We buy by open tender for public technical colleges, which teach automation on small arms, sliders, turntables and conveyors. We need a motor with its own closed-loop controller for a CAN bus, to replace loose motors, driver boxes and encoder cables.

1. Supply 2,000 sets a year. A set is one complete drive and two spare controllers. A technician must swap a controller with hand tools and without opening the motor.
2. It bolts to our 5 mm thick NEMA 17 plates: four M3 screws on a 31 mm square, entering up to 4 mm, and a 22 mm centring recess, 2 mm deep. Our pulleys have a 5 mm bore, are up to 12 mm long, and clamp on a flat (4.5 mm over the flat).
3. From 24 V it holds 0.41 N m, and 0.29 N m without a break in rooms up to 35 °C. It reaches 1,000 rpm unloaded.
4. The shaft takes 28 N across its end and 10 N along it.
5. It fits within 60 mm behind the plate and a 52 mm square, which need not be centred on the shaft. Loose leads may bow out 30 mm further. The drive weighs no more than 350 g, since it rides on arms.
6. If a student blocks or pushes the arm, the drive notices the lost position and corrects it.
7. Up to 31 drives share one chain for both 24 V and data at 1 Mbit/s. Any of them connects to a computer by USB-C. Each takes a home switch and a 24 V proximity sensor.
8. Axes are level or balanced, so nothing need hold with the power off. The motor must stay limp while a controller restarts.
9. Price matters, but so does service life: a middle-priced product. We measure samples against these figures before award.
10. The maker builds small motors and their electronics. Its moulds and dies open in one straight line, without side slides, and assembly is by hand with simple fixtures.

## Design

**Torque without gears, electronics without width**

The hard figures are 0.41 N m at the shaft, 28 N across its end, and a 60 mm length behind the plate. A small brushless motor with a planetary stage could make the torque, but the stage takes roughly 25 mm of that length and puts backlash between sensor and load. A two-phase hybrid stepper drives directly, so I take that. Balanced axes need no brake.

The rotor has 50 teeth, a pitch of 7.2°, and four steps to a pitch give 1.8°. Eight stator poles stand 45° apart, which is 6.25 pitches, so each pole is a quarter tooth out of step with the last. That produces the two phases in one stack.

The controller can go beside the motor or behind it. It needs a 2 mm gap, a 1.6 mm board and 7.7 mm for the tallest capacitor, 11.3 mm in all. Beside a 42 mm motor that makes 53.3 mm, too much for the 52 mm square. Behind a 40 mm motor it makes 51.3 mm, which fits. It also puts the board across the shaft's end, where the angle can be read without a cable.

**Guarding a 0.07 mm gap**

Torque depends on a small air gap: a 26 mm bore round a 25.86 mm rotor leaves 0.07 mm. Stamped sheets don't stack that truly, so the stator bore is honed and the rotor ground after stacking. Each end cap then centres in the honed bore itself, on a 25.98 mm spigot, not on the outside of the stack.

The two 625 bearings have their centres 30 mm apart, and the shaft ends 22.5 mm beyond the front one. So 28 N at the end puts 28 × 52.5 / 30 = 49 N on the front bearing and 21 N on the rear. The 5 mm journal sees 28 × 22.5 = 630 N mm, or 51 MPa, which is modest for stainless 303. Taken as a plain 5 mm rod, the shaft bows 0.006 mm between the bearings. Spigot play adds 0.01 mm and seat play 0.005 mm: 0.021 mm of the 0.07 mm is spent, and bearing play and runout must live in the rest.

The bearings are pressed on the shaft and slide in the caps. A wave washer behind the rear one pushes the rotor forward with 13 N, more than the 10 N along the shaft. A shim, chosen from 0.1 to 0.6 mm, takes up the stack's height.

The rotor is two packs of 16 sheets, half a tooth apart, with an axially magnetised ring between them. Stainless 303 is barely magnetic, so the shaft doesn't short the ring's field from pack to pack. The ring goes in unmagnetised. It gathers no grinding dust, and the rotor isn't pulled against the bore as it enters. The closed motor is magnetised in a pulse coil.

**Coils, heat and speed**

Each pole carries 48 turns of 0.335 mm wire, with four coils in series to a phase. A mean turn of 68 mm gives 13.1 m and about 2.55 ohms when cold. At 1.35 A both phases then lose 2 × 1.35² × 2.55 = 9.3 W; at 70% current, 4.6 W. I estimate a winding rise of 57 K at 70% with the motor lying free, and 92 K at full current on a light bracket. Glass-filled nylon formers, good for 130 °C, line the slots for 6 mm from either end, and the taut wire spans the 9.5 mm between them.

Speed is tight. With 54 turns at 1.2 A the torque constant would be 0.41 / (1.2 × √2) = 0.24 N m/A, so at 105 rad/s the motor would generate about 25 V against a 24 V supply. 48 turns at 1.35 A give the same torque at 0.215 N m/A, and 22.5 V. That leaves 1.5 V, so it can run at 1,000 rpm only with almost no torque left.

The case gets hot enough to burn a hand, so a glass-filled nylon guard with 1.5 mm walls stands about 3 mm off its four sides. Air passes between the open rear end and slots in the front edge, and a notch clears the motor plug. The caps' corners reach 1.9 mm beyond the stator's. The guard's corner ribs stand between them, so it needs no screws.

The coil ends go to a small terminal board on four pillars of the rear former. Its studs are heat-staked over the board, so plugging forces go from the board into the former and not into the joints of the coil ends. A moulded holder fills the rear cap's notch behind the socket. Four loose wires lead from there to the controller.

**Reading the shaft, and swapping the board**

A 6 mm magnet, magnetised across, sits on a 2.96 mm pilot at the shaft's rear end. The sensor chip is alone on the board's underside, 1.5 mm away; it wants 1 to 2 mm. If a hard push flattens the washer, the rotor moves back 0.3 mm and the gap is still 1.2 mm. With 14 bits a count is 0.022°, while a stepper that slips jumps a whole 7.2° pitch, so lost steps can't hide.

If all four long screws held both motor and board, every swap would open the motor. So two M3 × 35 screws on one diagonal keep the motor shut, and two M3 × 40 on the other carry the board on 3 mm spacers, sunk 1 mm into the cap. All end at least 4.5 mm inside the mounting face, which leaves that thread to the customer. The cost is a board with two unsupported corners, which can dip about 1 mm before their holes meet the motor's screw heads. The pin tails stand only 1 mm off the cap, so an insulating sheet must still be added between them.

The board carries a processor module, a 36 V, 2 A driver, a CAN transceiver, bus in and out, USB-C, both inputs and a termination switch. A resistor holds the driver off while the processor is in reset. Heat leaves the driver through the board's copper and a small finned sink.

**Making and assembling it**

The motor takes 75 sheets, 150,000 a year, so they are stamped, with half-sheared pegs that lock each to the next. The caps are die-cast A380 with 1.5° draft outside and 3° inside, then milled where they locate something. Formers, holder and guard are moulded with a straight pull. The shaft is turned, then ground on journals, knurl and output in one holding. Boards are etched and reflowed, sensor side first, and each then gets its heat sink on adhesive thermal tape. Bearings, magnets, screws, connectors and chips are bought.

For assembly the rear cap lies with its seat up. Shim, washer, wound stator and rotor follow from above, then the guard, the front cap and the two motor screws. After magnetising come the sensor magnet, spacers, board, long screws and motor lead.

**Check against the request**

1. Swap: met. Two screws and the plugs free the board and the motor stays shut. Each spare comes with its own heat sink stuck on, three a set in all; with one sink a set, the old one would have to be peeled off and stuck on with fresh tape.
2. Plate and pulley: met, but for the pilot's tolerances. 4.5 mm of free thread, a 22 × 2 mm pilot, a shaft 19 mm long, 14 mm of it beyond the plate, with a 15 mm flat. The pilot is as wide and as high as the recess, so its drawing must hold both sizes to the minus side.
3. Torque and speed: to be tested. I estimate 0.41 to 0.43 N m, with no real margin. A magnet 60 K warmer loses about 7% of its field, so a hot motor falls short unless its current is raised, and the heat must be worked out again for that. 0.29 N m is 70% of the current, and 35 + 57 = 92 °C. Full current without a break would reach about 127 °C on a light bracket, so the controller allows it for 60 s at a time, then 70% for at least 180 s: (60 × 9.3 + 180 × 4.6) / 240 = 5.8 W on average. Even at 70% the case can burn a student's hand, hence the guard. These temperatures are for the bare motor; what the guard costs in cooling, and how warm it gets itself, are to be tested. So is the heat of the board, 2 mm behind the case: the usual processor module is good for 85 °C, and if it gets hotter, the 105 °C version must go in. 1,000 rpm is at the edge of the supply: the coils generate 22.5 V, and a long chain's cable can eat into the 1.5 V to spare. A motor that holds 0.43 N m generates 23.6 V, which leaves only the 0.4 V that the trunk can lose, so the controller must advance the current to weaken the field, and the speed is to be tested at the chain's far end.
4. Shaft loads: strength is met, at 51 MPa across, or about 150 MPa with a threefold notch factor, against some 240 MPa of fatigue strength. So is the push along, with 13 N of nominal preload against 10 N; a weaker washer would go flat after 0.3 mm and still carry the shaft. That the air gap stays open under 28 N, with bearing play and runout added, is to be tested.
5. Size: met, at 51.3 mm long, 51 mm across the guard and 25.5 + 26.1 = 51.6 mm from the guard's underside to the top of the motor plug; the leads bow out about 20 mm beyond the plug. Mass: about 310 g and 16 g for the guard, 326 g by estimate, to be weighed.
6. Lost steps: the sensor resolves them; correction is to be tested.
7. Chain: data for 31 drives is to be tested. Power: met by the sums below, with a trunk cable. A bus contact carries 2 A, or 48 W, and a drive holding at full current takes 12 W with cold coils and more with hot ones, so power handed from drive to drive would serve three once they are warm, and a longer chain would overheat the first plugs. So 24 V and its return run in a trunk, in one sleeve with the leads from drive to drive, which carry data only. Each set's box holds half a metre of trunk, with two 4 mm² conductors, and a screw-terminal block with a 2 A fused tap that ends in the drive's bus plug. At 127 °C the coils' resistance is up 42%, a drive takes 12 + 0.42 × 9.3 = 16 W, and the trunk carries 31 × 16 / 24 = 21 A, behind a 25 A fuse at the supply. It is fed at its middle. Half a metre there and back has 0.0043 ohms, and the currents of 16 drives at 0.67 A add up along the longer side to (1 + 2 + … + 16) × 0.67 × 0.0043 = 0.4 V lost at the far end. USB-C and both inputs are there, but USB carries data only, so the bus must be live.
8. Limp on restart: met by the resistor. When an arm is driven by hand, the suppressor holds the rail to about 30 V, which is too much for a 29 V driver, so the driver is rated for 36 V. It is 5 mm square, and with 0.23 ohms a bridge it makes 2 × 1.35² × 0.23 = 0.8 W when cold. The rail's peak under a hard push is to be tested.
9. Price: not costed. Service life: to be tested.
10. Straight-pull tools and hand assembly: met.

**Open points**

The tests and changes named above hold up the release, and so does the costing. The trunk cable and its tap blocks are packed with the drive and are not in the model that follows.

design.py (build123d, millimetres) builds the pieces and their assembly, and ends with product, the parts list, where each made piece names the folder of its shop programs. Its other words: bodies: what moves as one, the first standing still; joins: how the copies of a body hold; joints: a tree, each at 0 in the pose drawn; holds_by: the pair that keeps a setting, or hand, or load; flexible: thin and springy; cables: drawn only; order: each copy with the way it comes from, and how far; show: about six seconds of the product at work; set: formed after fitting; beside: lies by the product; in_place: wound, tied or threaded where it sits; yearly: how many are made in a year; spec: the ratings, loads, sizes and flows of such a product; drives: what moves each axis; tools: tool points with their payload. Part 1 of 2:

FILE: design.py
"""CANStepper: a closed-loop CAN stepper controller on its NEMA 17 motor, with two loose controllers beside it."""
import math

from build123d import *


# ---- Motor. Its z runs from the rear face to the front face, its y toward the socket.
FRAME = 42  # NEMA 17
HOLE_PITCH = 31  # NEMA 17
PILOT_D, PILOT_H = 22, 2  # NEMA 17 centring boss
REAR_L, STACK_L, FRONT_L = 9.5, 21.5, 9
STACK_END = REAR_L + STACK_L
MOTOR_L = STACK_END + FRONT_L
SCREW_D, SCREW_CLEAR = 3, 3.4
SCREW_HOLES = [(x * HOLE_PITCH / 2, y * HOLE_PITCH / 2) for x, y in ((1, 1), (-1, 1), (-1, -1), (1, -1))]
BOARD_SCREWS, MOTOR_SCREWS = SCREW_HOLES[0::2], SCREW_HOLES[1::2]  # the motor stays shut when the controller comes off
BOARD_SCREW_L, MOTOR_SCREW_L = 40, 35
MOUNT_DEPTH = 4.5  # NEMA 17: so much of each thread in the flange stays free of these screws

# End caps: each stands on its outer face
CAP_CORNER, CAP_BLEND, CAP_EDGE = 4, 1.5, 0.6
DRAFT_OUT, DRAFT_IN = 1.5, 3
CAP_FLOOR, CAP_ROOM, CAP_ROOM_R, CAP_FILLET = 2, 38.5, 2, 0.8  # the room for the coil heads is an octagon
BOSS_D, BOSS_RECESS_D = 26.8, 21
SPIGOT_D, SPIGOT_H = 25.98, 1.5  # centres the cap in three sheets of the stator's bore
LEAD_IN = 0.3
SEAT_D = 16.01  # 625 bearing, sliding
REAR_SEAT, FRONT_SEAT = 3.2, 1  # floors of the bearing seats
SEAT_L = 6
SHAFT_HOLE_D = 9
COUNTERBORE_D, SPACER_SEAT = 6.1, 1  # centres a spacer
HEAD_SEAT = MOTOR_L - MOUNT_DEPTH - MOTOR_SCREW_L  # the shallower counterbores, under the motor's own screws
NOTCH_W, NOTCH_Y = 16.2, 18.5

# Laminations
SHEET = 0.5
STATOR_SHEETS = round(STACK_L / SHEET)
STATOR_D, STATOR_BLEND = 50, 3
STATOR_BORE, AIR_GAP = 26, 0.07  # between the honed bore and the ground rotor
POLES, POLE_W, POLE_TEETH = 8, 3.6, 6
SHOE, YOKE = 14.5, 18.75  # from the axis to the back of the pole shoes and to the yoke
SLOT_MOUTH = 1.4
ROTOR_D = STATOR_BORE - 2 * AIR_GAP
ROTOR_TEETH, ROTOR_BORE, ROTOR_SHEETS = 50, 6, 16  # sheets in each of two stacks
TOOTH_PITCH = 360 / ROTOR_TEETH
GROOVE_W, STATOR_GROOVE_H, ROTOR_GROOVE_H = 0.95, 0.7, 0.9  # between teeth
PEG_D, PEG_H, PEG_PRESS = 1.4, 0.25, 0.02  # half-sheared interlocks
STATOR_PEGS = [(sx * x, sy * y) for x, y in ((11.5, 18.5), (18.5, 11.5)) for sx in (1, -1) for sy in (1, -1)]
ROTOR_PEGS = [(8, 0), (0, 8), (-8, 0), (0, -8)]
RING_MAGNET_D, RING_MAGNET_BORE, RING_MAGNET_H = 24, 6.2, 1.5
ROTOR_L = 2 * ROTOR_SHEETS * SHEET + RING_MAGNET_H
ROTOR_PLAY = 0.3  # to the front spigot; the rear one has more, for the wave washer's travel
ROTOR_START = STACK_END - SPIGOT_H - ROTOR_PLAY - ROTOR_L

# Hand guard: an open sleeve round the hot sides, held by its ribs between the caps' corners
HAND_GUARD, HAND_GUARD_L, HAND_GUARD_WALL, HAND_GUARD_R = 51, MOTOR_L - 1, 1.5, 11.5
HAND_GUARD_PLAY, HAND_GUARD_DRAFT, HAND_GUARD_ROOM = 0.1, 0.5, 0.5  # the room is between its ribs and the rear cap's sides
GUARD_RIB, GUARD_RIB_X = 2, 12  # the side ribs lie along the stator's flats and keep the guard from turning
VENT_W, VENT_L = 3, 8
PLUG_NOTCH_W, PLUG_NOTCH_H = 20, 12

# Winding
FORMER_WALL, FORMER_PLAY, FORMER_DRAFT = 0.91, 0.1, 0.5  # six wires fit side by side; the liners taper to 0.8, which glass-filled nylon fills
FORMER_H, LINER_L, FORMER_MOUTH = 4, 6, 1.8
CORNERS = [360 / POLES * (k + 0.5) for k in range(POLES)]  # angles of the slots' middles
POST_D, POST_R, POST_H = 1.6, 19.3, 5.4  # guide the wire from coil to coil
PILLAR_D, PILLAR_R, PILLARS = 2.4, 18.6, 4  # on the rear former, in place of the upper posts: they carry the terminal board
STUD_D, STUD_HEAD_D, STUD_HEAD_H = 1.4, 2.2, 0.7  # heat-staked over the board
GUARD_H = 5.2  # the inner wall keeps the wire off the rotor
COIL_BUILD, WIRE_D = 3, 0.37  # 48 turns of 0.335 mm wire, 0.37 over the enamel; 2.55 ohms a phase
LINK_A, LINK_B, LINK_Z, COIL_END_Z = 17.05, 16.6, 5.3, 4.7  # radii of the two phases' links, their height and that of the coil ends

# Shaft and bearings
BEARING_BORE, BEARING_D, BEARING_W, INNER_RING_D = 5, 16, 5, 8.5  # 625 ZZ
BALLS, BALL_D, BALL_CIRCLE = 7, 2.8, 10.3
SHIM_D, SHIM_BORE, SHIM_T = 15.9, 10, 0.3  # DIN 988, 16 d12; chosen from 0.1 to 0.6 to suit the stator's height
WAVE_OD, WAVE_ID, WAVE_T = 15.6, 12.8, 0.2
WAVE_FREE, WAVE_H = 0.9, 0.5  # free and fitted height: squeezed 0.4, it presses with 13 N
REAR_BEARING = REAR_SEAT + SHIM_T + WAVE_H
FRONT_BEARING = MOTOR_L - FRONT_SEAT - BEARING_W
SENSOR_MAGNET_D, SENSOR_MAGNET_BORE, SENSOR_MAGNET_H, SENSOR_MAGNET_Z = 6, 3, 2.5, 1.1  # 1.5 from the sensor, where it gives 37 mT
MAGNET_SHOULDER = SENSOR_MAGNET_Z + SENSOR_MAGNET_H
MAGNET_PILOT_D, MAGNET_PILOT_L = SENSOR_MAGNET_BORE - 0.04, 2.3  # centres the magnet and leaves room for its glue
SHAFT_START = MAGNET_SHOULDER - MAGNET_PILOT_L
JOURNAL_D, KNURL_D, COLLAR_D = 5.006, 6.08, 7.5  # journals m5; the knurl's crests are ground to size with them
OUTPUT_D, OUTPUT_L, OVER_FLAT, FLAT_L = 4.99, 19, 4.5, 15  # NEMA 17 shaft, 5 h7
FLAT_H = OUTPUT_D - OVER_FLAT
JOURNAL_LEAD = 0.5  # a cone leads the front bearing onto its journal
SHAFT_END = MOTOR_L + OUTPUT_L
CENTRE_D = 1.6  # 60 degree centre holes

# Terminal board and its holder
TERMINAL_T, TERMINAL_W, TERMINAL_TOP, TERMINAL_BORE = 1, 14.4, 24.5, 29.6
TERMINAL_Z = REAR_L - POST_H - TERMINAL_T
TERMINAL_WING = [(TERMINAL_W / 2, 19), (18.5, 7.7), (18.5, 5.2)]  # follows the cap's wall round to the lower pillars
COIL_PADS = [(11.5, 11.5), (9.4, 13.6), (-9.4, 13.6), (-11.5, 11.5)]  # A1, A2, B1, B2
COIL_PAD_HOLE = 0.7  # the coil ends are threaded through, soldered from behind and trimmed to 0.6
RELIEF_W, RELIEF_H = 2.6, 0.7  # in the rear cap's floor, to keep 1 from those joints
HOLDER_W, HOLDER_WALL, HOLDER_EDGE, HOLDER_DRAFT = NOTCH_W - 0.3, 1.1, 0.8, 1
HOLDER_ROOT = NOTCH_Y - 0.1
HOLDER_MIDDLE = (NOTCH_Y + TERMINAL_TOP) / 2
TONGUE_W, TONGUE_TIP, TONGUE_T = 10, 15.2, 1  # lies between the board and the cap's floor
HOLDER_PEGS, HOLDER_RIB = [(-3, HOLDER_MIDDLE), (3, HOLDER_MIDDLE)], 1.5  # each peg stands on a rib
HOLDER_PEG_HOLE, HOLDER_PEG_PRESS, HOLDER_PEG_H = 1.2, 0.1, 0.9  # pressed into the board, under the socket

# ---- Controller. Its z points to the parts' side, its y toward the antenna.
BOARD, BOARD_T, BOARD_HOLE, BOARD_RING = 42.28, 1.6, 3.3, 5.7
BOARD_CORNER = (BOARD - HOLE_PITCH) / 2
SPACER_D, SPACER_H, SPACER_BORE = 6, 3, 3.2
BOARD_GAP = SPACER_H - SPACER_SEAT
WASHER_D, WASHER_BORE, WASHER_T, WASHER_SPLIT = 5.6, 3.1, 1, 0.2  # DIN 7980 M3, pressed flat; with it the board screws end 4.6 inside the flange
LAYOUT = {  # reference: x, y, angle
    "U1": (0.7, 11.1, 0), "U2": (-3.9, -9.5, 90), "U3": (2.1, -1.1, 180), "U4": (0, 0, 0), "U5": (7.75, -5.7, 90), "U6": (11.9, 6.4, 0),
    "J1": (-14.7, 4, -90), "J2": (14.7, -7.05, 90), "J3": (-14.7, -7.3, -90), "J4": (-8.1, -16.35, 0), "J5": (0.3, -16.35, 0), "J6": (18.3, 7.5, 90),
    "SW1": (-10.85, 17.9, 90), "SW2": (-17.1, 10.85, 0), "SW3": (10.3, -19.45, 0),
    "F1": (17.6, 0.15, 180), "L1": (3.25, -5.35, 180), "Q1": (-10.6, -3.6, -90), "D1": (-5.3, -3.65, 0), "D2": (-7.35, -0.45, 180), "D3": (10.4, -2.3, 0),
    "C1": (4.6, -11.4, 0), "C2": (-11, 10.75, 180), "C3": (-9.6, 13.9, -90), "C4": (11.45, 17.5, 90), "C5": (-1, 0.2, 0), "C6": (4.85, -0.6, 90),
    "C7": (6.9, -3.05, 0), "C8": (11.15, -5.25, 90), "C9": (10.85, -7.7, 0), "C10": (10.85, -9.2, 0), "C11": (10.85, -11.05, 0),
    "C12": (0.35, -9.15, 90), "C13": (0.3, -4.25, 90), "C14": (-6.95, -5.9, 180), "C15": (-8.5, -6.5, 90), "C16": (-9.9, -6.5, 90), "C17": (-11.3, -6.5, 90),
    "C18": (-4.15, -14, 0), "C19": (-6.9, -14.1, 180),
    "R1": (-11.3, 13.2, -90), "R2": (-11.3, 7.7, 0), "R3": (-11.3, 5.3, 0), "R4": (-11.3, 3.75, 0), "R5": (-11.3, 2.2, 0), "R6": (-11.3, 0.65, 0), "R7": (-11.3, -0.9, 0),
    "R8": (-4.2, -0.4, 90), "R9": (-2.7, -0.4, 90), "R10": (-1.05, -4.8, 90), "R11": (-10.9, -8.6, 180), "R12": (-10.9, -10.95, 180),
    "R13": (11.45, 13.7, 90), "R14": (11.95, 10.75, 180), "R15": (11.95, 8.95, 180), "R16": (12.3, 0.75, 90), "R17": (9.4, -0.2, 0), "R18": (10.55, -16.75, 0),
}
HEADERS = {"J1": 4, "J2": 4, "J3": 4, "J4": 3, "J5": 3}  # ways

# JST PH side-entry headers and plugs: the origin is the middle of the pin row, the mouth looks to -y
PH_PITCH, PH_PIN, PH_HOLE, PH_PIN_Z, PH_TAIL = 2, 0.5, 0.75, 3.1, 2.6  # the tails are trimmed after soldering, to stay 1 off the motor
PH_H, PH_WALL, PH_MOUTH, PH_FLOOR, PH_BACK, PH_WING = 4.85, 0.5, -6.25, -1.7, -0.4, 1.35
PH_WINDOW_Y, PH_WINDOW_L, PH_WINDOW_W = -3.3, 2.2, 0.8
PLUG_END, PLUG_FLANGE, PLUG_WIRE_Z = -7.8, 0.7, 2.9
SOCKET_BACK, SOCKET_TAIL, SOCKET_FOOT = -0.75, 1.2, 0.4  # the motor's surface-mount socket
SOCKET_Y = TERMINAL_TOP + PH_MOUTH
LEAD_WAYS, LEAD_D, CRIMP_DEPTH = (1, 3, 4, 6), 1.4, 2
LEAD_ARCHES = {  # heights are above the mounted board's lower edge
    "black": [(-3.8, 9, 52.6), (4.4, 11.7, 58.7), (16.9, 9.6, 59.7), (28, 5.4, 55.2), (33.4, 0.7, 43.9), (33.2, -2.2, 34.1), (27.9, -4.7, 26.8)],
    "brown": [(0, 7.6, 53), (7, 6.3, 61.3), (18.8, 3.2, 63.7), (28.9, -0.2, 59.9), (34.9, -3.8, 49.9), (34.7, -6.3, 36.9), (29.1, -6.8, 29.7)],
    "red": [(2.1, 8, 53.2), (8.5, 8.2, 61.2), (20.2, 6.1, 63.2), (31.5, 2.6, 60.1), (37.1, -1.4, 50.9), (34.4, -4.5, 39), (28.6, -6.1, 31.8)],
    "orange": [(5.3, 8, 53.1), (9.4, 10.2, 62.2), (18.5, 8.1, 66.2), (29.6, 5.4, 64.2), (36.2, 1.6, 53.1), (35.1, -1.9, 40.9), (28.9, -4.9, 34)],
}

USB_W, USB_H, USB_L, USB_WALL = 8.94, 3.26, 7.35, 0.3  # USB Type-C receptacle
USB_LEG_X, USB_LEGS = 4.32, [(3.13, 1.7), (-1.05, 1.2)]  # y and length of each pair's slots
USB_SLOT_W = 0.6
USB_PEGS, USB_PEG_D, USB_PEG_HOLE = [(-2.89, 2.6), (2.89, 2.6)], 0.5, 0.65
MODULE_W, MODULE_L, MODULE_T, MODULE_PITCH = 18, 20, 0.8, 1.5
MODULE_PADS_Y = -3.1
SHIELD_W, SHIELD_L, SHIELD_H = 15.8, 12.4, 2.4
CAN_D, CAN_H, CAN_BASE, CAN_BASE_H = 6.3, 7.7, 6.6, 1
DRIVER, DRIVER_H, DRIVER_PITCH, DRIVER_LEADS = 5, 0.9, 0.5, 8  # leads on each side
SENSOR_W, SENSOR_L, SENSOR_H, SENSOR_SPAN, SENSOR_PITCH = 3.9, 4.9, 1.6, 6, 1.27
BUTTON_L, BUTTON_W, BUTTON_H, KNOB_D, KNOB_H = 3.9, 2.9, 1.5, 1.9, 0.5
DIP_L, DIP_W, DIP_H, DIP_SPAN = 6.2, 2.6, 2.3, 9.6
KNOB_TRAVEL, SLIDER_L, SLIDER_TRAVEL = 0.2, 1.1, 1.1
SINK, SINK_H, SINK_BASE, SINK_FINS, SINK_FIN, SINK_CUT = 8.8, 5, 1.5, 4, 1, 1.5
SINK_CUTS = (-1.7, 1.7)
SINK_AT = (LAYOUT["U2"][0], LAYOUT["U2"][1] - 0.2)
TAPE_T = 0.25

# ---- Places
AXIS_Z = HAND_GUARD / 2  # the drive lies on its guard
MOTOR = Location(Plane(origin=(0, 0, AXIS_Z), x_dir=(-1, 0, 0), z_dir=(0, 1, 0)))
FLIP = Rot(0, 180, 0)
MOUNTED = MOTOR * Pos(0, 0, -BOARD_GAP) * Rot(180, 0, 0)
FACE_UP = Pos(-2.1, -36.8, SENSOR_H) * Rot(0, 0, 6)
FACE_DOWN = Pos(53.2, -16.6, 7.62) * Rot(0, 0, 19.5) * FLIP * Rot(11, -1.65, 0)
BOARDS = [MOUNTED, FACE_UP, FACE_DOWN]
SLIDERS = [SLIDER_TRAVEL, 0, 0]  # the mounted controller's termination is on

ON_BASE = (Align.CENTER, Align.CENTER, Align.MIN)


def slope(degrees):
    return math.tan(math.radians(degrees))


def polar(radius, degrees):
    return radius * math.cos(math.radians(degrees)), radius * math.sin(math.radians(degrees))


def both_sides(half):
    """The corners of an outline that is symmetric about the y axis, from those of its right half."""
    return [*half, *((-x, y) for x, y in reversed(half))][::-1]


def octagon(apothem):
    with BuildSketch() as outline:
        RegularPolygon(apothem, POLES, major_radius=False, rotation=180 / POLES)
    return outline.sketch


def slots(inset):
    """The eight winding slots, drawn in from the iron by inset."""
    with BuildSketch() as outline:
        add(octagon(YOKE - inset))
        add(octagon(SHOE + inset), mode=Mode.SUBTRACT)
        with PolarLocations(YOKE, POLES):
            Rectangle(YOKE, POLE_W + 2 * inset, mode=Mode.SUBTRACT)
    return outline.sketch


def cap_outline(notched):
    with BuildSketch() as outline:
        Rectangle(FRAME, FRAME)
        chamfer(outline.vertices(), CAP_CORNER)
        fillet(outline.vertices(), CAP_BLEND)
        if notched:
            with Locations((0, NOTCH_Y)):
                Rectangle(NOTCH_W, FRAME, align=(Align.CENTER, Align.MIN), mode=Mode.SUBTRACT)
    return outline.sketch


def cap_skin(length, rear):
    """The outside of an end cap, drafted from the face that meets the stator."""
    with BuildPart() as skin:
        with BuildSketch(Plane.XY.offset(length)):
            add(cap_outline(False))
        extrude(amount=-length, taper=DRAFT_OUT)
        fillet(skin.edges().group_by(Axis.Z)[0], CAP_EDGE)
        if rear:
            with BuildSketch(Plane.XY):
                with Locations((0, NOTCH_Y - length * slope(DRAFT_OUT))):
                    Rectangle(NOTCH_W + 2 * length * slope(DRAFT_OUT), FRAME, align=(Align.CENTER, Align.MIN))
            extrude(amount=length, taper=DRAFT_OUT, mode=Mode.SUBTRACT)
    return skin.part


def cap_room(length):
    """The ring-shaped room for the coil heads, between the wall and the bearing boss."""
    depth = length - CAP_FLOOR
    with BuildPart() as room:
        with BuildSketch(Plane.XY.offset(length)) as mouth:
            add(octagon(CAP_ROOM / 2))
            fillet(mouth.vertices(), CAP_ROOM_R)
        extrude(amount=-depth, taper=DRAFT_IN)
        with Locations((0, 0, CAP_FLOOR)):
            Cone(BOSS_D / 2 + depth * slope(DRAFT_IN), BOSS_D / 2, depth, align=ON_BASE, mode=Mode.SUBTRACT)
        fillet(room.edges().group_by(Axis.Z)[0], CAP_FILLET)
    return room.part


def cap_bore(length, seat):
    """Shaft hole, bearing seat with its lead-in, and the recess in front of it."""
    top = length + SPIGOT_H
    with BuildPart() as bore:
        with BuildSketch(Plane.XZ):
            Polygon((0, -PILOT_H), (SHAFT_HOLE_D / 2, -PILOT_H), (SHAFT_HOLE_D / 2, seat), (SEAT_D / 2, seat), (SEAT_D / 2, seat + SEAT_L - LEAD_IN),
                    (SEAT_D / 2 + LEAD_IN, seat + SEAT_L), (BOSS_RECESS_D / 2, seat + SEAT_L), (BOSS_RECESS_D / 2, top), (0, top), align=None)
        revolve(axis=Axis.Z)
    return bore.part


def solder_reliefs():
    with BuildPart() as reliefs:
        with BuildSketch(Plane.XY.offset(CAP_FLOOR)):
            for first, second in (COIL_PADS[:2], COIL_PADS[2:]):
                SlotCenterPoint((Vector(first) + Vector(second)) / 2, first, RELIEF_W)
        extrude(amount=-RELIEF_H, taper=DRAFT_IN)
        fillet(reliefs.edges().group_by(Axis.Z)[0], RELIEF_H - 0.1)
    return reliefs.part


def make_rear_cap():
    with BuildPart() as cap:
        add(cap_skin(REAR_L, True))
        add(cap_room(REAR_L), mode=Mode.SUBTRACT)
        add(solder_reliefs(), mode=Mode.SUBTRACT)
        with Locations((0, 0, REAR_L)):
            Cylinder(SPIGOT_D / 2, SPIGOT_H, align=ON_BASE)
        chamfer(cap.edges().group_by(Axis.Z)[-1], LEAD_IN)
        add(cap_bore(REAR_L, REAR_SEAT), mode=Mode.SUBTRACT)
        with Locations(*SCREW_HOLES):
            Cylinder(SCREW_CLEAR / 2, REAR_L, align=ON_BASE, mode=Mode.SUBTRACT)
        for places, depth in ((BOARD_SCREWS, SPACER_SEAT), (MOTOR_SCREWS, HEAD_SEAT)):
            with Locations(*places):
                Cylinder(COUNTERBORE_D / 2, depth, align=ON_BASE, mode=Mode.SUBTRACT)
    return cap.part


def make_front_cap():
    with BuildPart() as cap:
        add(cap_skin(FRONT_L, False))
        add(cap_room(FRONT_L), mode=Mode.SUBTRACT)
        with Locations((0, 0, FRONT_L)):
            Cylinder(SPIGOT_D / 2, SPIGOT_H, align=ON_BASE)
        with Locations((0, 0, -PILOT_H)):
            Cylinder(PILOT_D / 2, PILOT_H, align=ON_BASE)
        chamfer(cap.edges().group_by(Axis.Z)[-1] + cap.edges().group_by(Axis.Z)[0], LEAD_IN)
        add(cap_bore(FRONT_L, FRONT_SEAT), mode=Mode.SUBTRACT)
        with Locations(*SCREW_HOLES):
            Cylinder(SCREW_D / 2, FRONT_L, align=ON_BASE, mode=Mode.SUBTRACT)  # M3
    return cap.part


def make_hand_guard():
    """Its corner ribs stand in the stator's cut corners, on the rear cap and under the front one."""
    inside = HAND_GUARD - 2 * HAND_GUARD_WALL
    play = HAND_GUARD_PLAY - REAR_L * slope(HAND_GUARD_DRAFT)  # the ribs' draft adds the rest by the stator's rear end
    side, side_end = FRAME / 2 + play, (HAND_GUARD - HAND_GUARD_WALL) / 2
    corner, corner_end = STATOR_D / 2 + play, side_end + (math.sqrt(2) - 1) * (HAND_GUARD / 2 - HAND_GUARD_R)
    with BuildPart() as guard:
        with BuildSketch(Plane.XY.offset(HAND_GUARD_L)):
            RectangleRounded(HAND_GUARD, HAND_GUARD, HAND_GUARD_R)
        extrude(amount=-HAND_GUARD_L, taper=HAND_GUARD_DRAFT)
        with BuildSketch(Plane.XY.offset(HAND_GUARD_L)):
            RectangleRounded(inside, inside, HAND_GUARD_R - HAND_GUARD_WALL)
        extrude(amount=-HAND_GUARD_L, taper=HAND_GUARD_DRAFT, mode=Mode.SUBTRACT)
        with BuildSketch(Plane.XY):
            with PolarLocations((corner + corner_end) / 2, 4, start_angle=45):
                Rectangle(corner_end - corner, GUARD_RIB)
            with PolarLocations((side + side_end) / 2, 4):
                with GridLocations(0, 2 * GUARD_RIB_X, 1, 2):
                    Rectangle(side_end - side, GUARD_RIB)
        extrude(amount=STACK_END - HAND_GUARD_PLAY, taper=HAND_GUARD_DRAFT)
        with BuildSketch(Plane.XY) as room:
            Rectangle(FRAME + 2 * HAND_GUARD_ROOM, FRAME + 2 * HAND_GUARD_ROOM)
            chamfer(room.vertices(), CAP_CORNER)
        extrude(amount=REAR_L, taper=HAND_GUARD_DRAFT, mode=Mode.SUBTRACT)  # for the rear cap
        with BuildSketch(Plane.XY.offset(HAND_GUARD_L)):
            with PolarLocations(HAND_GUARD / 2, 4):
                with GridLocations(0, 2 * VENT_W, 1, 4):
                    Rectangle(4 * HAND_GUARD_WALL, VENT_W)
        extrude(amount=-VENT_L, taper=HAND_GUARD_DRAFT, mode=Mode.SUBTRACT)
        with BuildSketch(Plane.XY):
            with Locations((0, HAND_GUARD / 2)):
                Rectangle(PLUG_NOTCH_W, 4 * HAND_GUARD_WALL)
        extrude(amount=PLUG_NOTCH_H, taper=HAND_GUARD_DRAFT, mode=Mode.SUBTRACT)
    return guard.part


def stator_outline():
    with BuildSketch() as outline:
        Rectangle(FRAME, FRAME)
        Circle(STATOR_D / 2, mode=Mode.INTERSECT)
        fillet(outline.vertices(), STATOR_BLEND)
    return outline.sketch


def stator_grooves():
    """The angles of the grooves between the teeth of all poles."""
    return [360 / POLES * pole + TOOTH_PITCH * (k - (POLE_TEETH - 2) / 2) for pole in range(POLES) for k in range(POLE_TEETH - 1)]


def stator_slots():
    """The winding slots with their mouths, which reach into the bore."""
    with BuildSketch() as windows:
        add(slots(0))
        fillet(windows.vertices(), SHEET / 2)
        with PolarLocations(SHOE, POLES, start_angle=180 / POLES):
            Rectangle(SHOE / 3, SLOT_MOUTH)
    return windows.sketch


def stator_sheet():
    with BuildSketch() as sheet:
        add(stator_outline())
        Circle(STATOR_BORE / 2, mode=Mode.SUBTRACT)
        add(stator_slots(), mode=Mode.SUBTRACT)
        with Locations(*[Rot(0, 0, angle) * Pos(STATOR_BORE / 2, 0) for angle in stator_grooves()]):
            SlotOverall(2 * STATOR_GROOVE_H, GROOVE_W, mode=Mode.SUBTRACT)
        with Locations(*SCREW_HOLES):
            Circle(SCREW_CLEAR / 2, mode=Mode.SUBTRACT)
    return sheet.sketch


def make_stator_lamination():
    with BuildPart() as lamination:
        extrude(stator_sheet(), SHEET)
        with Locations(*[(x, y, SHEET) for x, y in STATOR_PEGS]):
            Cylinder((PEG_D + PEG_PRESS) / 2, PEG_H, align=ON_BASE)
        with Locations(*STATOR_PEGS):
            Cylinder(PEG_D / 2, PEG_H, align=ON_BASE, mode=Mode.SUBTRACT)
    return lamination.part


def make_stator_end_lamination():
    with BuildPart() as lamination:
        extrude(stator_sheet(), SHEET)
        with Locations(*STATOR_PEGS):
            Cylinder(PEG_D / 2, SHEET, align=ON_BASE, mode=Mode.SUBTRACT)
        with Locations((0, 0, SHEET - 2 * LEAD_IN)):
            Cone(STATOR_BORE / 2 - LEAD_IN, STATOR_BORE / 2 + LEAD_IN, 2 * LEAD_IN, align=ON_BASE, mode=Mode.SUBTRACT)  # leads the rotor in
    return lamination.part


def make_rotor_lamination():
    with BuildPart() as lamination:
        with BuildSketch():
            Circle(ROTOR_D / 2)
            Circle(ROTOR_BORE / 2, mode=Mode.SUBTRACT)
            with PolarLocations(ROTOR_D / 2, ROTOR_TEETH):
                SlotOverall(2 * ROTOR_GROOVE_H, GROOVE_W, mode=Mode.SUBTRACT)
        extrude(amount=SHEET)
        with Locations(*[(x, y, SHEET) for x, y in ROTOR_PEGS]):
            Cylinder((PEG_D + PEG_PRESS) / 2, PEG_H, align=ON_BASE)
        with Locations(*ROTOR_PEGS):
            Cylinder(PEG_D / 2, PEG_H, align=ON_BASE, mode=Mode.SUBTRACT)
    return lamination.part


def former_shell(posts):
    """Lies on the stack's end face at z = 0; its liners reach down into the slots."""
    wall = FORMER_PLAY + FORMER_WALL
    with BuildPart() as former:
        extrude(octagon(YOKE), FORMER_H, taper=FORMER_DRAFT)
        extrude(octagon(SHOE + wall), GUARD_H)
        extrude(Pos(0, 0, GUARD_H) * octagon(SHOE + GUARD_H * slope(FORMER_DRAFT)), -GUARD_H, taper=FORMER_DRAFT, mode=Mode.SUBTRACT)
        with BuildSketch(Plane.XY.offset(FORMER_WALL)):
            add(octagon(YOKE - wall))
            add(octagon(SHOE + wall), mode=Mode.SUBTRACT)
        extrude(amount=FORMER_H, mode=Mode.SUBTRACT)
        extrude(slots(wall), FORMER_WALL, mode=Mode.SUBTRACT)
        extrude(slots(FORMER_PLAY), -LINER_L, taper=FORMER_DRAFT)
        chamfer(former.edges().group_by(Axis.Z)[0], LEAD_IN)
        extrude(Pos(0, 0, -LINER_L) * slots(wall - LINER_L * slope(FORMER_DRAFT)), LINER_L, taper=FORMER_DRAFT, mode=Mode.SUBTRACT)
        for end in (GUARD_H, -LINER_L):
            with BuildSketch(Plane.XY.offset(end)):
                with PolarLocations(SHOE + wall, POLES, start_angle=180 / POLES):
                    Rectangle(4 * wall, FORMER_MOUTH + 2 * abs(end) * slope(FORMER_DRAFT))
            extrude(amount=-end, taper=FORMER_DRAFT, mode=Mode.SUBTRACT)
        with Locations(*[polar(POST_R, angle) for angle in posts]):
            Cone(POST_D / 2, POST_D / 2 - POST_H * slope(2 * FORMER_DRAFT), POST_H, align=ON_BASE)
    return former.part


def make_former():
    return former_shell(CORNERS)


def studs():
    return [polar(PILLAR_R, angle) for angle in CORNERS[:PILLARS]]


def former_with_pillars():
    with BuildPart() as former:
        add(former_shell(CORNERS[PILLARS:]))
        with Locations(*studs()):
            Cone(PILLAR_D / 2, PILLAR_D / 2 - POST_H * slope(FORMER_DRAFT), POST_H, align=ON_BASE)
    return former.part


def staked_stud():
    """As set: it fills the board's hole, and its head draws the board onto the pillar."""
    with BuildPart() as stud:
        Cylinder(STUD_D / 2, TERMINAL_T, align=ON_BASE)
        with Locations((0, 0, TERMINAL_T)):
            Cylinder(STUD_HEAD_D / 2, STUD_HEAD_H, align=ON_BASE)
        fillet(stud.edges().group_by(Axis.Z)[-1], STUD_HEAD_H / 2)
    return stud.part


def make_rear_former():
    stud = staked_stud()
    with BuildPart() as former:
        add(former_with_pillars())
        with Locations(*[(x, y, POST_H) for x, y in studs()]):
            add(stud)
    return former.part


def make_coil():
    """Wound round the pole that points along +x; z = 0 is the middle of the stack."""
    # the turns are one solid
    wall = FORMER_PLAY + FORMER_WALL
    wide, long = POLE_W + 2 * wall, STACK_L + 2 * FORMER_WALL
    with BuildPart() as coil:
        with BuildSketch(Plane.YZ.offset(SHOE + wall)):
            RectangleRounded(wide + 2 * COIL_BUILD, long + 2 * COIL_BUILD, COIL_BUILD)
        extrude(amount=YOKE - SHOE - 2 * wall)
        fillet(coil.edges().group_by(Axis.X)[0] + coil.edges().group_by(Axis.X)[-1], 2 * WIRE_D)
        Box(FRAME, wide, long, mode=Mode.SUBTRACT)
    return coil.part


def shaft_steps():
    """Diameter, start and end of each step: magnet pilot, rear journal, rotor seat, collar, front journal, output."""
    stations = (SHAFT_START, MAGNET_SHOULDER, REAR_BEARING + BEARING_W, ROTOR_START + ROTOR_L, FRONT_BEARING, MOTOR_L - JOURNAL_LEAD, SHAFT_END)
    return list(zip((MAGNET_PILOT_D, JOURNAL_D, KNURL_D, COLLAR_D, JOURNAL_D, OUTPUT_D), stations, stations[1:]))


def make_shaft():
    centre_h = CENTRE_D / 2 / slope(30)
    with BuildPart() as shaft:
        with BuildSketch(Plane.XZ) as profile:
            steps = [(d / 2, z) for d, *ends in shaft_steps() for z in ends]
            steps[-2] = (OUTPUT_D / 2, MOTOR_L)
            Polygon((0, SHAFT_START + centre_h), (CENTRE_D / 2, SHAFT_START), *steps, (CENTRE_D / 2, SHAFT_END), (0, SHAFT_END - centre_h), align=None)
            for corner, size in ((steps[0], LEAD_IN), (steps[2], LEAD_IN), (steps[4], LEAD_IN / 2), (steps[-1], LEAD_IN)):
                chamfer(profile.vertices().sort_by_distance((*corner, 0))[0], size)
        revolve(axis=Axis.Z)
        with Locations((0, OUTPUT_D / 2 - FLAT_H, SHAFT_END - FLAT_L)):
            Box(OUTPUT_D, OUTPUT_D, FLAT_L, align=(Align.CENTER, Align.MIN, Align.MIN), mode=Mode.SUBTRACT)
    return shaft.part


def plain_ring(outside, bore, height, edge=0):
    with BuildPart() as ring:
        Cylinder(outside / 2, height, align=ON_BASE)
        if edge:
            chamfer(ring.edges().filter_by(GeomType.CIRCLE), edge)
        Cylinder(bore / 2, height, align=ON_BASE, mode=Mode.SUBTRACT)
    return ring.part


def make_bearing_inner_ring():
    with BuildPart() as ring:
        add(plain_ring(INNER_RING_D, BEARING_BORE, BEARING_W))
        with Locations((0, 0, BEARING_W / 2)):
            Torus(BALL_CIRCLE / 2, BALL_D / 2 + 0.02, mode=Mode.SUBTRACT)  # raceway
    return ring.part


def make_bearing_outer_ring():
    # shields and balls are one solid with the ring
    with BuildPart() as ring:
        add(plain_ring(BEARING_D, INNER_RING_D + 0.5, BEARING_W, 0.3))
        with Locations((0, 0, 0), (0, 0, BEARING_W)):
            Cylinder(BEARING_D / 2 - 1.5, 0.4, mode=Mode.SUBTRACT)
        with Locations((0, 0, BEARING_W / 2)):
            with PolarLocations(BALL_CIRCLE / 2, BALLS):
                Sphere(BALL_D / 2)
    return ring.part


def make_shim():
    return plain_ring(SHIM_D, SHIM_BORE, SHIM_T)


def make_rotor_magnet():
    return plain_ring(RING_MAGNET_D, RING_MAGNET_BORE, RING_MAGNET_H, 0.2)


def make_sensor_magnet():
    return plain_ring(SENSOR_MAGNET_D, SENSOR_MAGNET_BORE, SENSOR_MAGNET_H, 0.2)


def make_wave_washer():
    wave = (WAVE_H - WAVE_T) / 2
    rims = [Edge.make_spline([(*polar(d / 2, a), wave + wave * math.cos(math.radians(3 * a))) for a in range(0, 360, 10)], periodic=True) for d in (WAVE_ID, WAVE_OD)]
    with BuildPart() as washer:
        extrude(Face.make_surface_from_curves(*rims), amount=WAVE_T, dir=(0, 0, 1))
    return washer.part


def terminal_outline():
    with BuildSketch() as outline:
        Polygon(*both_sides([(TERMINAL_W / 2, TERMINAL_TOP), *TERMINAL_WING]), align=None)
        Circle(TERMINAL_BORE / 2, mode=Mode.SUBTRACT)
    return outline.sketch


def make_terminal_board():
    with BuildPart() as board:
        extrude(terminal_outline(), TERMINAL_T)
        for places, d in ((COIL_PADS, COIL_PAD_HOLE), (studs(), STUD_D), (HOLDER_PEGS, HOLDER_PEG_HOLE)):
            with Locations(*places):
                Cylinder(d / 2, TERMINAL_T, align=ON_BASE, mode=Mode.SUBTRACT)
    return board.part


def holder_pockets():
    with BuildPart() as pockets:
        with BuildSketch(Plane.XY.offset(TERMINAL_Z)) as mouths:
            with Locations((0, HOLDER_MIDDLE)):
                Rectangle(HOLDER_W - 2 * HOLDER_WALL, TERMINAL_TOP - NOTCH_Y - 2 * HOLDER_WALL)
            with Locations(*HOLDER_PEGS):
                Rectangle(HOLDER_RIB, TERMINAL_TOP, mode=Mode.SUBTRACT)
            fillet(mouths.vertices(), HOLDER_WALL / 2)
        extrude(amount=HOLDER_WALL - TERMINAL_Z, taper=HOLDER_DRAFT)
    return pockets.part


def make_socket_holder():
    """Pegged to the back of the terminal board, it fills the rear cap's notch; the cap's floor traps its tongue."""
    with BuildPart() as holder:
        with BuildSketch(Plane.XY.offset(TERMINAL_Z)) as lug:
            with Locations((0, HOLDER_ROOT)):
                Rectangle(HOLDER_W, TERMINAL_TOP - HOLDER_ROOT, align=(Align.CENTER, Align.MIN))
            fillet(lug.vertices().group_by(Axis.Y)[-1], HOLDER_WALL)
        extrude(amount=-TERMINAL_Z, taper=HOLDER_DRAFT)
        fillet(holder.edges().group_by(Axis.Z)[0].group_by(Axis.Y)[-1], HOLDER_EDGE)
        with BuildSketch(Plane.XY.offset(TERMINAL_Z)) as tongue:
            with Locations((0, TONGUE_TIP)):
                Rectangle(TONGUE_W, HOLDER_MIDDLE - TONGUE_TIP, align=(Align.CENTER, Align.MIN))
            fillet(tongue.vertices().group_by(Axis.Y)[0], HOLDER_WALL)
        extrude(amount=-TONGUE_T, taper=HOLDER_DRAFT)
        add(holder_pockets(), mode=Mode.SUBTRACT)
        with Locations(*[(x, y, TERMINAL_Z) for x, y in HOLDER_PEGS]):
            Cylinder((HOLDER_PEG_HOLE + HOLDER_PEG_PRESS) / 2, HOLDER_PEG_H, align=ON_BASE)
        chamfer(holder.edges().group_by(Axis.Z)[-1], LEAD_IN)
    return holder.part


def make_spacer():
    return plain_ring(SPACER_D, SPACER_BORE, SPACER_H, 0.2)


def make_spring_washer():
    with BuildPart() as washer:
        add(plain_ring(WASHER_D, WASHER_BORE, WASHER_T))
        with Locations(Pos(WASHER_D / 2, 0, WASHER_T / 2) * Rot(30, 0, 0)):
            Box(WASHER_D, WASHER_SPLIT, 2 * WASHER_T, mode=Mode.SUBTRACT)
    return washer.part


def make_board_screw():
    with BuildPart() as screw:
        Cylinder(5.5 / 2, 3, align=ON_BASE)
        with Locations((0, 0, -BOARD_SCREW_L)):
            Cylinder(SCREW_D / 2, BOARD_SCREW_L, align=ON_BASE)
        chamfer(screw.edges().group_by(Axis.Z)[0] + screw.edges().group_by(Axis.Z)[-1], 0.3)
        with BuildSketch(Plane.XY.offset(3)):
            RegularPolygon(2.5 / 2, 6, major_radius=False)
        extrude(amount=-1.65, mode=Mode.SUBTRACT)
    return screw.part


def make_motor_screw():
    with BuildPart() as screw:
        with BuildSketch(Plane.XZ):
            with BuildLine():
                Polyline((2.3 / 2, 1.65), (0, 1.65), (0, 0), (5.7 / 2, 0), (5.7 / 2, 0.25))
                ThreePointArc((5.7 / 2, 0.25), (5.2 / 2, 0.66), (2.3 / 2, 1.65))
            make_face()
        revolve(axis=Axis.Z)
        with Locations((0, 0, -MOTOR_SCREW_L)):
            Cylinder(SCREW_D / 2, MOTOR_SCREW_L, align=ON_BASE)
        chamfer(screw.edges().group_by(Axis.Z)[0], 0.3)
        with BuildSketch(Plane.XY.offset(1.65)):
            RegularPolygon(2 / 2, 6, major_radius=False)
        extrude(amount=-1, mode=Mode.SUBTRACT)
    return screw.part


def on_board(reference):
    """Where a part stands on the board."""
    x, y, angle = LAYOUT[reference]
    return Pos(x, y, BOARD_T) * Rot(0, 0, angle)


def way_x(ways):
    return [PH_PITCH * (k - (ways - 1) / 2) for k in range(ways)]


def board_outline():
    with BuildSketch() as outline:
        Rectangle(BOARD, BOARD)
        chamfer(outline.vertices(), BOARD_CORNER)
    return outline.sketch


def make_controller_board():
    with BuildPart() as board:
        with BuildSketch():
            add(board_outline())
            with Locations(*SCREW_HOLES):
                Circle(BOARD_HOLE / 2, mode=Mode.SUBTRACT)
            with Locations(*[on_board(name) * Pos(x, 0, -BOARD_T) for name, ways in HEADERS.items() for x in way_x(ways)]):
                Circle(PH_HOLE / 2, mode=Mode.SUBTRACT)
            with Locations(*[on_board("J6") * Pos(x, y, -BOARD_T) for x, y in USB_PEGS]):
                Circle(USB_PEG_HOLE / 2, mode=Mode.SUBTRACT)
            for y, long in USB_LEGS:
                with Locations(*[on_board("J6") * Pos(x, y, -BOARD_T) for x in (-USB_LEG_X, USB_LEG_X)]):
                    SlotOverall(long, USB_SLOT_W, rotation=90, mode=Mode.SUBTRACT)
        extrude(amount=BOARD_T)
    return board.part


def ph_width(ways):
    return PH_PITCH * ways + 1.9


def ph_latches(ways):
    return [side * (ph_width(ways) / 2 - PH_WALL - PH_WINDOW_W / 2 - 0.2) for side in (1, -1)]


def ph_shroud(ways, back):
    wide = ph_width(ways)
    with BuildPart() as shroud:
        with Locations((0, PH_MOUTH)):
            Box(wide, back - PH_MOUTH, PH_H, align=(Align.CENTER, Align.MIN, Align.MIN))
        with Locations((0, PH_MOUTH, PH_WALL)):
            Box(wide - 2 * PH_WALL, PH_FLOOR - PH_MOUTH, PH_H - 2 * PH_WALL, align=(Align.CENTER, Align.MIN, Align.MIN), mode=Mode.SUBTRACT)
        with BuildSketch(Plane.XY.offset(PH_H)):
            with Locations((0, PH_MOUTH)):
                Rectangle(PH_PITCH * (ways - 2), 4, align=(Align.CENTER, Align.MIN))  # key slot
            with Locations(*[(x, PH_WINDOW_Y) for x in ph_latches(ways)]):
                Rectangle(PH_WINDOW_W, PH_WINDOW_L)  # latch windows
        extrude(amount=-PH_WALL, mode=Mode.SUBTRACT)
    return shroud.part


def ph_header(ways):
    with BuildPart() as header:
        add(ph_shroud(ways, PH_BACK))
        with Locations((0, PH_MOUTH, PH_PIN_Z)):
            Box(ph_width(ways), 1.6, 0.9, align=(Align.CENTER, Align.MIN, Align.CENTER), mode=Mode.SUBTRACT)  # side slots
        for x in (-ph_width(ways) / 2, ph_width(ways) / 2 - 0.8):
            with BuildSketch(Plane.YZ.offset(x)):
                Polygon((PH_BACK, 0), (PH_WING, 0), (PH_WING, PH_PIN_Z), (PH_BACK, PH_H - PH_WALL), align=None)
            extrude(amount=0.8)
        with Locations(*[(x, 0, PH_PIN_Z) for x in way_x(ways)]):
            Box(PH_PIN, -2 * PH_MOUTH, PH_PIN, mode=Mode.SUBTRACT)
    return header.part


def make_header_pin():
    half = PH_PIN / 2
    with BuildPart() as pin:
        with BuildSketch(Plane.YZ) as side:
            Polygon((-half, -PH_TAIL), (half, -PH_TAIL), (half, PH_PIN_Z + half), (PH_MOUTH + 1, PH_PIN_Z + half), (PH_MOUTH + 1, PH_PIN_Z - half), (-half, PH_PIN_Z - half), align=None)
            fillet(side.vertices().sort_by_distance((half, PH_PIN_Z + half, 0))[0], PH_PIN)
        extrude(amount=half, both=True)
        with Locations(Pos(0, 0, -BOARD_T) * FLIP):
            Cone(0.65, 0.36, 0.7, align=ON_BASE)  # the solder fillet is one solid with the pin
    return pin.part


def make_motor_socket():
    shroud = ph_shroud(6, SOCKET_BACK)
    with BuildPart() as socket:
        with Locations((0, PH_MOUTH)):
            Box(ph_width(6), SOCKET_BACK - PH_MOUTH, SOCKET_FOOT, align=(Align.CENTER, Align.MIN, Align.MIN))
        with Locations((0, 0, SOCKET_FOOT)):
            add(shroud)
        with Locations(*[(x, PH_FLOOR, SOCKET_FOOT + PH_PIN_Z) for x in way_x(6)]):
            Box(PH_PIN, PH_FLOOR - PH_MOUTH - 1, PH_PIN, align=(Align.CENTER, Align.MAX, Align.CENTER))
        with Locations(*[(x, SOCKET_BACK) for x in way_x(6)]):
            Box(PH_PIN, SOCKET_TAIL - SOCKET_BACK, 0.25, align=(Align.CENTER, Align.MIN, Align.MIN))
    return socket.part


def ph_plug(ways):
    """Drawn as it sits in its header."""
    low, high = PH_WALL + 0.05, PH_H - PH_WALL - 0.05
    front = (Align.CENTER, Align.MAX, Align.MIN)
    with BuildPart() as plug:
        with Locations((0, PH_FLOOR, low)):
            Box(ph_width(ways) - 2 * low, PH_FLOOR - PLUG_END, high - low, align=front)
        with Locations((0, PH_FLOOR - 0.7, high)):
            Box(PH_PITCH * (ways - 2) - 0.2, PH_FLOOR - 0.7 - PLUG_END, PH_H - high, align=front)  # key
        with BuildSketch(Plane.XZ.offset(-PLUG_END)):
            with Locations((0, (low + PH_H) / 2)):
                Rectangle(ph_width(ways) - 0.1, PH_H - low)
            with Locations(*[(side * ph_width(ways) / 2, PH_H / 2) for side in (1, -1)]):
                Rectangle(2 * low, 1.6, mode=Mode.SUBTRACT)
        extrude(amount=-PLUG_FLANGE)
        catch = PH_WINDOW_Y - PH_WINDOW_L / 2 + 0.05
        for x in ph_latches(ways):
            with BuildSketch(Plane.YZ.offset(x)):
                Polygon((catch, high), (catch + 1.5, high), (catch + 0.5, high + 0.35), (catch + 0.3, high + 0.35), align=None)  # ramps both ways
            extrude(amount=PH_WINDOW_W / 2 - 0.1, both=True)
        with Locations(*[(x, 0, PH_PIN_Z) for x in way_x(ways)]):
            Box(PH_PIN, -2 * PH_MOUTH, PH_PIN, mode=Mode.SUBTRACT)
        with Locations(*[(x, PLUG_END, PLUG_WIRE_Z) for x in way_x(ways)]):
            Box(LEAD_D + 0.1, 2 * CRIMP_DEPTH, 2.2, mode=Mode.SUBTRACT)
    return plug.part


def make_four_way_header():
    return ph_header(4)


def make_three_way_header():
    return ph_header(3)


def make_motor_plug():
    return ph_plug(6)


def make_board_plug():
    return ph_plug(4)


def make_usb_socket():
    with BuildPart() as socket:
        with BuildSketch(Plane.XZ.offset(USB_L / 2)):
            with Locations((0, USB_H / 2)):
                RectangleRounded(USB_W, USB_H, 1.3)
        extrude(amount=-USB_L)
        with BuildSketch(Plane.XZ.offset(USB_L / 2)):
            with Locations((0, USB_H / 2)):
                RectangleRounded(USB_W - 2 * USB_WALL, USB_H - 2 * USB_WALL, 1.3 - USB_WALL)
        extrude(amount=-6.2, mode=Mode.SUBTRACT)
        with Locations((0, USB_L / 2, USB_H / 2)):
            Box(6.7, 5.7, 0.7, align=(Align.CENTER, Align.MAX, Align.CENTER))  # tongue
        with BuildSketch(Plane.XY.offset(USB_H)):
            with Locations(*[(x, USB_L / 2 - 1) for x in (-2.4, 2.4)]):
                Rectangle(1.3, 1.1)  # tabs that hold the insert
            with Locations((0, USB_L / 2 - 1.9)):
                Triangle(a=1.6, b=1.2, c=1.2, rotation=180)  # lanced stop
        extrude(amount=-USB_WALL + 0.05, mode=Mode.SUBTRACT)
        for y, long in USB_LEGS:
            with Locations(*[(x, y, USB_H / 2) for x in (-USB_LEG_X, USB_LEG_X)]):
                Box(USB_WALL - 0.04, long - 0.65, USB_H / 2 + BOARD_T + 0.2, align=(Align.CENTER, Align.CENTER, Align.MAX))
            with BuildSketch(Plane.XY.offset(-BOARD_T)):
                with Locations((-USB_LEG_X, y), (USB_LEG_X, y)):
                    SlotOverall(long + 0.4, USB_SLOT_W + 0.4, rotation=90)
            extrude(amount=-0.35, taper=40)  # the solder beads are one solid with the legs
        with Locations(*USB_PEGS):
            Cylinder(USB_PEG_D / 2, BOARD_T / 2)
    return socket.part


def make_radio_module():
    with BuildPart() as module:
        Box(MODULE_W, MODULE_L, MODULE_T, align=ON_BASE)
        with Locations((0, MODULE_PADS_Y)):
            with GridLocations(MODULE_W, MODULE_PITCH, 2, 9):
                Cylinder(0.28, MODULE_T, align=ON_BASE, mode=Mode.SUBTRACT)
    return module.part


def make_radio_module_shield():
    with BuildPart() as shield:
        with BuildSketch(Plane.XY.offset(MODULE_T)):
            with Locations((0, MODULE_PADS_Y)):
                RectangleRounded(SHIELD_W, SHIELD_L, 0.4)
        extrude(amount=SHIELD_H)
        fillet(shield.edges().group_by(Axis.Z)[-1], 0.25)
        with Locations((1.1 - SHIELD_W / 2, MODULE_PADS_Y + 1 - SHIELD_L / 2, MODULE_T + SHIELD_H)):
            Cylinder(0.25, 0.6, mode=Mode.SUBTRACT)  # vent
    return shield.part


def make_bulk_capacitor():
    with BuildPart() as base:
        with BuildSketch() as plate:
            Rectangle(CAN_BASE, CAN_BASE)
            chamfer(plate.vertices().group_by(Axis.X)[0], 1.1)
        extrude(amount=2 * CAN_BASE_H)
        with Locations((0, 0, CAN_BASE_H)):
            Cylinder(CAN_D / 2, CAN_BASE_H, align=ON_BASE, mode=Mode.SUBTRACT)
        Box(CAN_BASE + 1.2, 0.65, 0.2, align=ON_BASE)  # leads
    return base.part


def make_bulk_capacitor_can():
    with BuildPart() as can:
        with Locations((0, 0, CAN_BASE_H)):
            Cylinder(CAN_D / 2, CAN_H - CAN_BASE_H, align=ON_BASE)
        fillet(can.edges().group_by(Axis.Z)[-1], 0.4)
        with Locations((0, 0, 2.6)):
            Torus(CAN_D / 2 + 0.2, 0.45, mode=Mode.SUBTRACT)  # sealing bead
    return can.part


def make_motor_driver():
    with BuildPart() as chip:
        Box(DRIVER, DRIVER, DRIVER_H, align=ON_BASE)
        with PolarLocations(0, 2, angular_range=180):
            with GridLocations(0, DRIVER_PITCH, 1, DRIVER_LEADS):
                Box(DRIVER + 0.5, DRIVER_PITCH / 2, 0.2, align=ON_BASE)  # soldered lead ends
    return chip.part


def make_angle_sensor():
    with BuildPart() as chip:
        Box(SENSOR_W, SENSOR_L, SENSOR_H, align=ON_BASE)
        chamfer(chip.edges().group_by(Axis.Z)[-1], 0.2)
        root, toe = SENSOR_W / 2, SENSOR_SPAN / 2
        lead = [(root + 0.3, 0), (toe, 0), (toe, 0.2), (root + 0.5, 0.2), (root + 0.5, 0.9), (-root - 0.5, 0.9), (-root - 0.5, 0.2), (-toe, 0.2), (-toe, 0), (-root - 0.3, 0), (-root - 0.3, 0.7), (root + 0.3, 0.7)]
        with BuildSketch(*[Plane.XZ.offset(SENSOR_PITCH * (k - 1.5)) for k in range(4)]):
            Polygon(*lead, align=None)
        extrude(amount=0.2, both=True)
    return chip.part


def make_button():
    with BuildPart() as body:
        Box(BUTTON_L, BUTTON_W, BUTTON_H, align=ON_BASE)
        chamfer(body.edges().filter_by(Axis.Z), 0.25)
        Box(BUTTON_L + 0.9, 1.4, 0.15, align=ON_BASE)  # leads
        with Locations((0, 0, BUTTON_H)):
            with GridLocations(BUTTON_L - 1, BUTTON_W - 0.9, 2, 2):
                Cylinder(0.25, 0.1, align=ON_BASE)  # rivets of the cover
        with Locations((0, 0, BUTTON_H - 2 * KNOB_TRAVEL)):
            Cylinder(KNOB_D / 2 + 0.03, 2 * KNOB_TRAVEL, align=ON_BASE, mode=Mode.SUBTRACT)
    return body.part


def make_button_knob():
    with BuildPart() as knob:
        with Locations((0, 0, BUTTON_H - KNOB_TRAVEL)):
            Cylinder(KNOB_D / 2, KNOB_H + KNOB_TRAVEL, align=ON_BASE)
        fillet(knob.edges().group_by(Axis.Z)[-1], 0.15)
    return knob.part

def make_termination_switch():
    with BuildPart() as body:
        Box(DIP_L, DIP_W, DIP_H, align=ON_BASE)
        chamfer(body.edges().filter_by(Axis.X).group_by(Axis.Z)[-1], 0.3)
        knee, toe = DIP_L / 2 + 0.6, DIP_SPAN / 2
        with BuildSketch(Plane.XZ):
            Polygon(*both_sides([(knee, 1), (knee, 0), (toe, 0), (toe, 0.2), (knee + 0.2, 0.2), (knee + 0.2, 1.2)]), align=None)  # gull-wing leads
        extrude(amount=0.5, both=True)
        with Locations((0, 0, DIP_H)):
            Box(SLIDER_L + SLIDER_TRAVEL, 1.3, 1, mode=Mode.SUBTRACT)
    return body.part


def make_termination_slider():
    with BuildPart() as slider:
        with Locations((-SLIDER_TRAVEL / 2, 0, DIP_H - 0.5)):
            Box(SLIDER_L, 1.2, 1.3, align=ON_BASE)
        chamfer(slider.edges().group_by(Axis.Z)[-1], 0.15)
    return slider.part


def sink_profile():
    """The extruded section, in y and z."""
    pitch = (SINK - SINK_FIN) / (SINK_FINS - 1)
    with BuildSketch() as profile:
        Rectangle(SINK, SINK_H, align=(Align.CENTER, Align.MIN))
        with Locations(*[(pitch * (k - (SINK_FINS - 2) / 2), SINK_BASE) for k in range(SINK_FINS - 1)]):
            RectangleRounded(pitch - SINK_FIN, SINK_H, 0.5, align=(Align.CENTER, Align.MIN), mode=Mode.SUBTRACT)
    return profile.sketch


def make_heat_sink():
    with BuildPart() as sink:
        extrude(Plane.YZ * sink_profile(), SINK / 2, both=True)
        with Locations(*[(x, 0, SINK_BASE) for x in SINK_CUTS]):
            Box(SINK_CUT, SINK, SINK_H, align=ON_BASE, mode=Mode.SUBTRACT)
    return sink.part


def make_thermal_tape():
    with BuildPart() as tape:
        Box(SINK, SINK, TAPE_T, align=ON_BASE)
    return tape.part


TERMINAL = MOTOR * Pos(0, 0, TERMINAL_Z)
SOCKET = TERMINAL * Pos(0, SOCKET_Y, TERMINAL_T) * Rot(0, 0, 180)
MOTOR_PLUG = SOCKET * Pos(0, 0, SOCKET_FOOT)
SINK_PLACES = [board * Pos(*SINK_AT, BOARD_T + DRIVER_H) for board in BOARDS]
ROTOR_STACKS = [MOTOR * Pos(0, 0, ROTOR_START + ROTOR_L - ROTOR_SHEETS * SHEET), MOTOR * Pos(0, 0, ROTOR_START + ROTOR_SHEETS * SHEET) * FLIP * Rot(0, 0, TOOTH_PITCH / 2)]
BEARINGS = [MOTOR * Pos(0, 0, z) for z in (REAR_BEARING, FRONT_BEARING)]
TOP_PARTS = [("Motor driver",), ("Radio module", "Radio module shield"), ("Bulk capacitor", "Bulk capacitor can"), ("USB socket",), ("Button", "Button knob"),
             ("Termination switch", "Termination slider"), ("Four-way header", "Four-way header pin"), ("Three-way header", "Three-way header pin")]
PER_BOARD = {"Button": 2, "Button knob": 2, "Four-way header": 3, "Four-way header pin": 12, "Three-way header": 2, "Three-way header pin": 6}


def on_boards(*references):
    return [board * on_board(name) for board in BOARDS for name in references]


def point(place, *local):
    return [round(v, 2) for v in (place * Pos(*local)).position]


def cable(d, finish, points, start=None, end=None):
    """A cable on the frame through points, heading at each from the one before to the one after."""
    ways = [Vector(b) - Vector(a) for a, b in zip([points[0], *points[:-1]], [*points[1:], points[-1]])]
    ways[0], ways[-1] = Vector(start or ways[0]), Vector(end or ways[-1])
    return {"d": d, "finish": finish, "through": [["frame", list(p), [round(v, 2) for v in way.normalized()]] for p, way in zip(points, ways)]}


def lead(k, colour, arch):
    """One wire of the motor lead, from its crimp in the motor's plug to its crimp in the board's."""
    ends = [[point(place, x, PLUG_END + depth, PLUG_WIRE_Z) for depth in (CRIMP_DEPTH, 0)] for place, x in ((MOTOR_PLUG, way_x(6)[LEAD_WAYS[k] - 1]), (MOUNTED * on_board("J3"), way_x(4)[k]))]
    raised = [(x, y, round(z + AXIS_Z - BOARD / 2, 2)) for x, y, z in arch]
    wire = cable(LEAD_D, f"{colour} plastic", [*ends[0], *raised, *ends[1][::-1]])
    wire["through"][1][2], wire["through"][-2][2] = [0, 0, 1], [-1, 0, 0]
    return wire


def over_coils(radius, start, end):
    """Points of a winding wire that runs over the coil heads between two angles."""
    steps = max(round(abs(end - start) / 25), 1)
    return [point(MOTOR, *polar(radius, start + (end - start) * k / steps), LINK_Z) for k in range(steps + 1)]


def on_coil(radius, angle):
    return point(MOTOR, *polar(radius, angle), REAR_L - FORMER_WALL - COIL_BUILD)


def link(radius, pole):
    """Joins a coil to the next one of its phase."""
    start, end = 360 / POLES * pole, 360 / POLES * (pole + 2)
    return cable(WIRE_D, "copper", [on_coil(radius, start + 4), *over_coils(radius, start + 16, end - 16), on_coil(radius, end - 4)])


def coil_end(pad, radius, *angles):
    """From a pad of the terminal board to the coil at the last angle."""
    path = [point(MOTOR, *polar(radius, angle), COIL_END_Z) for angle in angles[:-1]]
    return cable(WIRE_D, "copper", [point(TERMINAL, *COIL_PADS[pad], TERMINAL_T), *path, on_coil(radius, angles[-1])])


def copies(name, first, last):
    return [f"{name}-{k}" for k in range(first, last + 1)]


def fitted(name, board):
    """The copies of a soldered part on one of the controllers, counted from 1."""
    return copies(name, PER_BOARD.get(name, 1) * (board - 1) + 1, PER_BOARD.get(name, 1) * board)


def along(place, *direction):
    return [round(v, 4) for v in (place * Pos(*direction)).position - place.position]


def stacking(sheets, side):
    return [{"put": sheets[:1]}, *({"put": [sheet], "from": side, "travel": 5} for sheet in sheets[1:])]


def controller_steps(board):
    up, down = along(BOARDS[board - 1], 0, 0, 1), along(BOARDS[board - 1], 0, 0, -1)
    steps = [{"put": [f"Controller board-{board}"]}, {"put": fitted("Angle sensor", board), "from": down, "travel": 10}]
    steps += [{"put": [copy for name in unit for copy in fitted(name, board)], "from": up, "travel": 15} for unit in TOP_PARTS]
    return steps + [{"put": fitted(name, board), "from": up, "travel": 12} for name in ("Thermal tape", "Heat sink")]


if __name__ == "__main__":
    stator_lamination, rotor_lamination, coil, spring_washer = make_stator_lamination(), make_rotor_lamination(), make_coil(), make_spring_washer()
    bearing_inner, bearing_outer, spacer, board_screw, motor_screw = make_bearing_inner_ring(), make_bearing_outer_ring(), make_spacer(), make_board_screw(), make_motor_screw()
    controller_board, header_4, header_3, header_pin, usb_socket = make_controller_board(), make_four_way_header(), make_three_way_header(), make_header_pin(), make_usb_socket()
    module_board, module_shield, capacitor_base, capacitor_can = make_radio_module(), make_radio_module_shield(), make_bulk_capacitor(), make_bulk_capacitor_can()
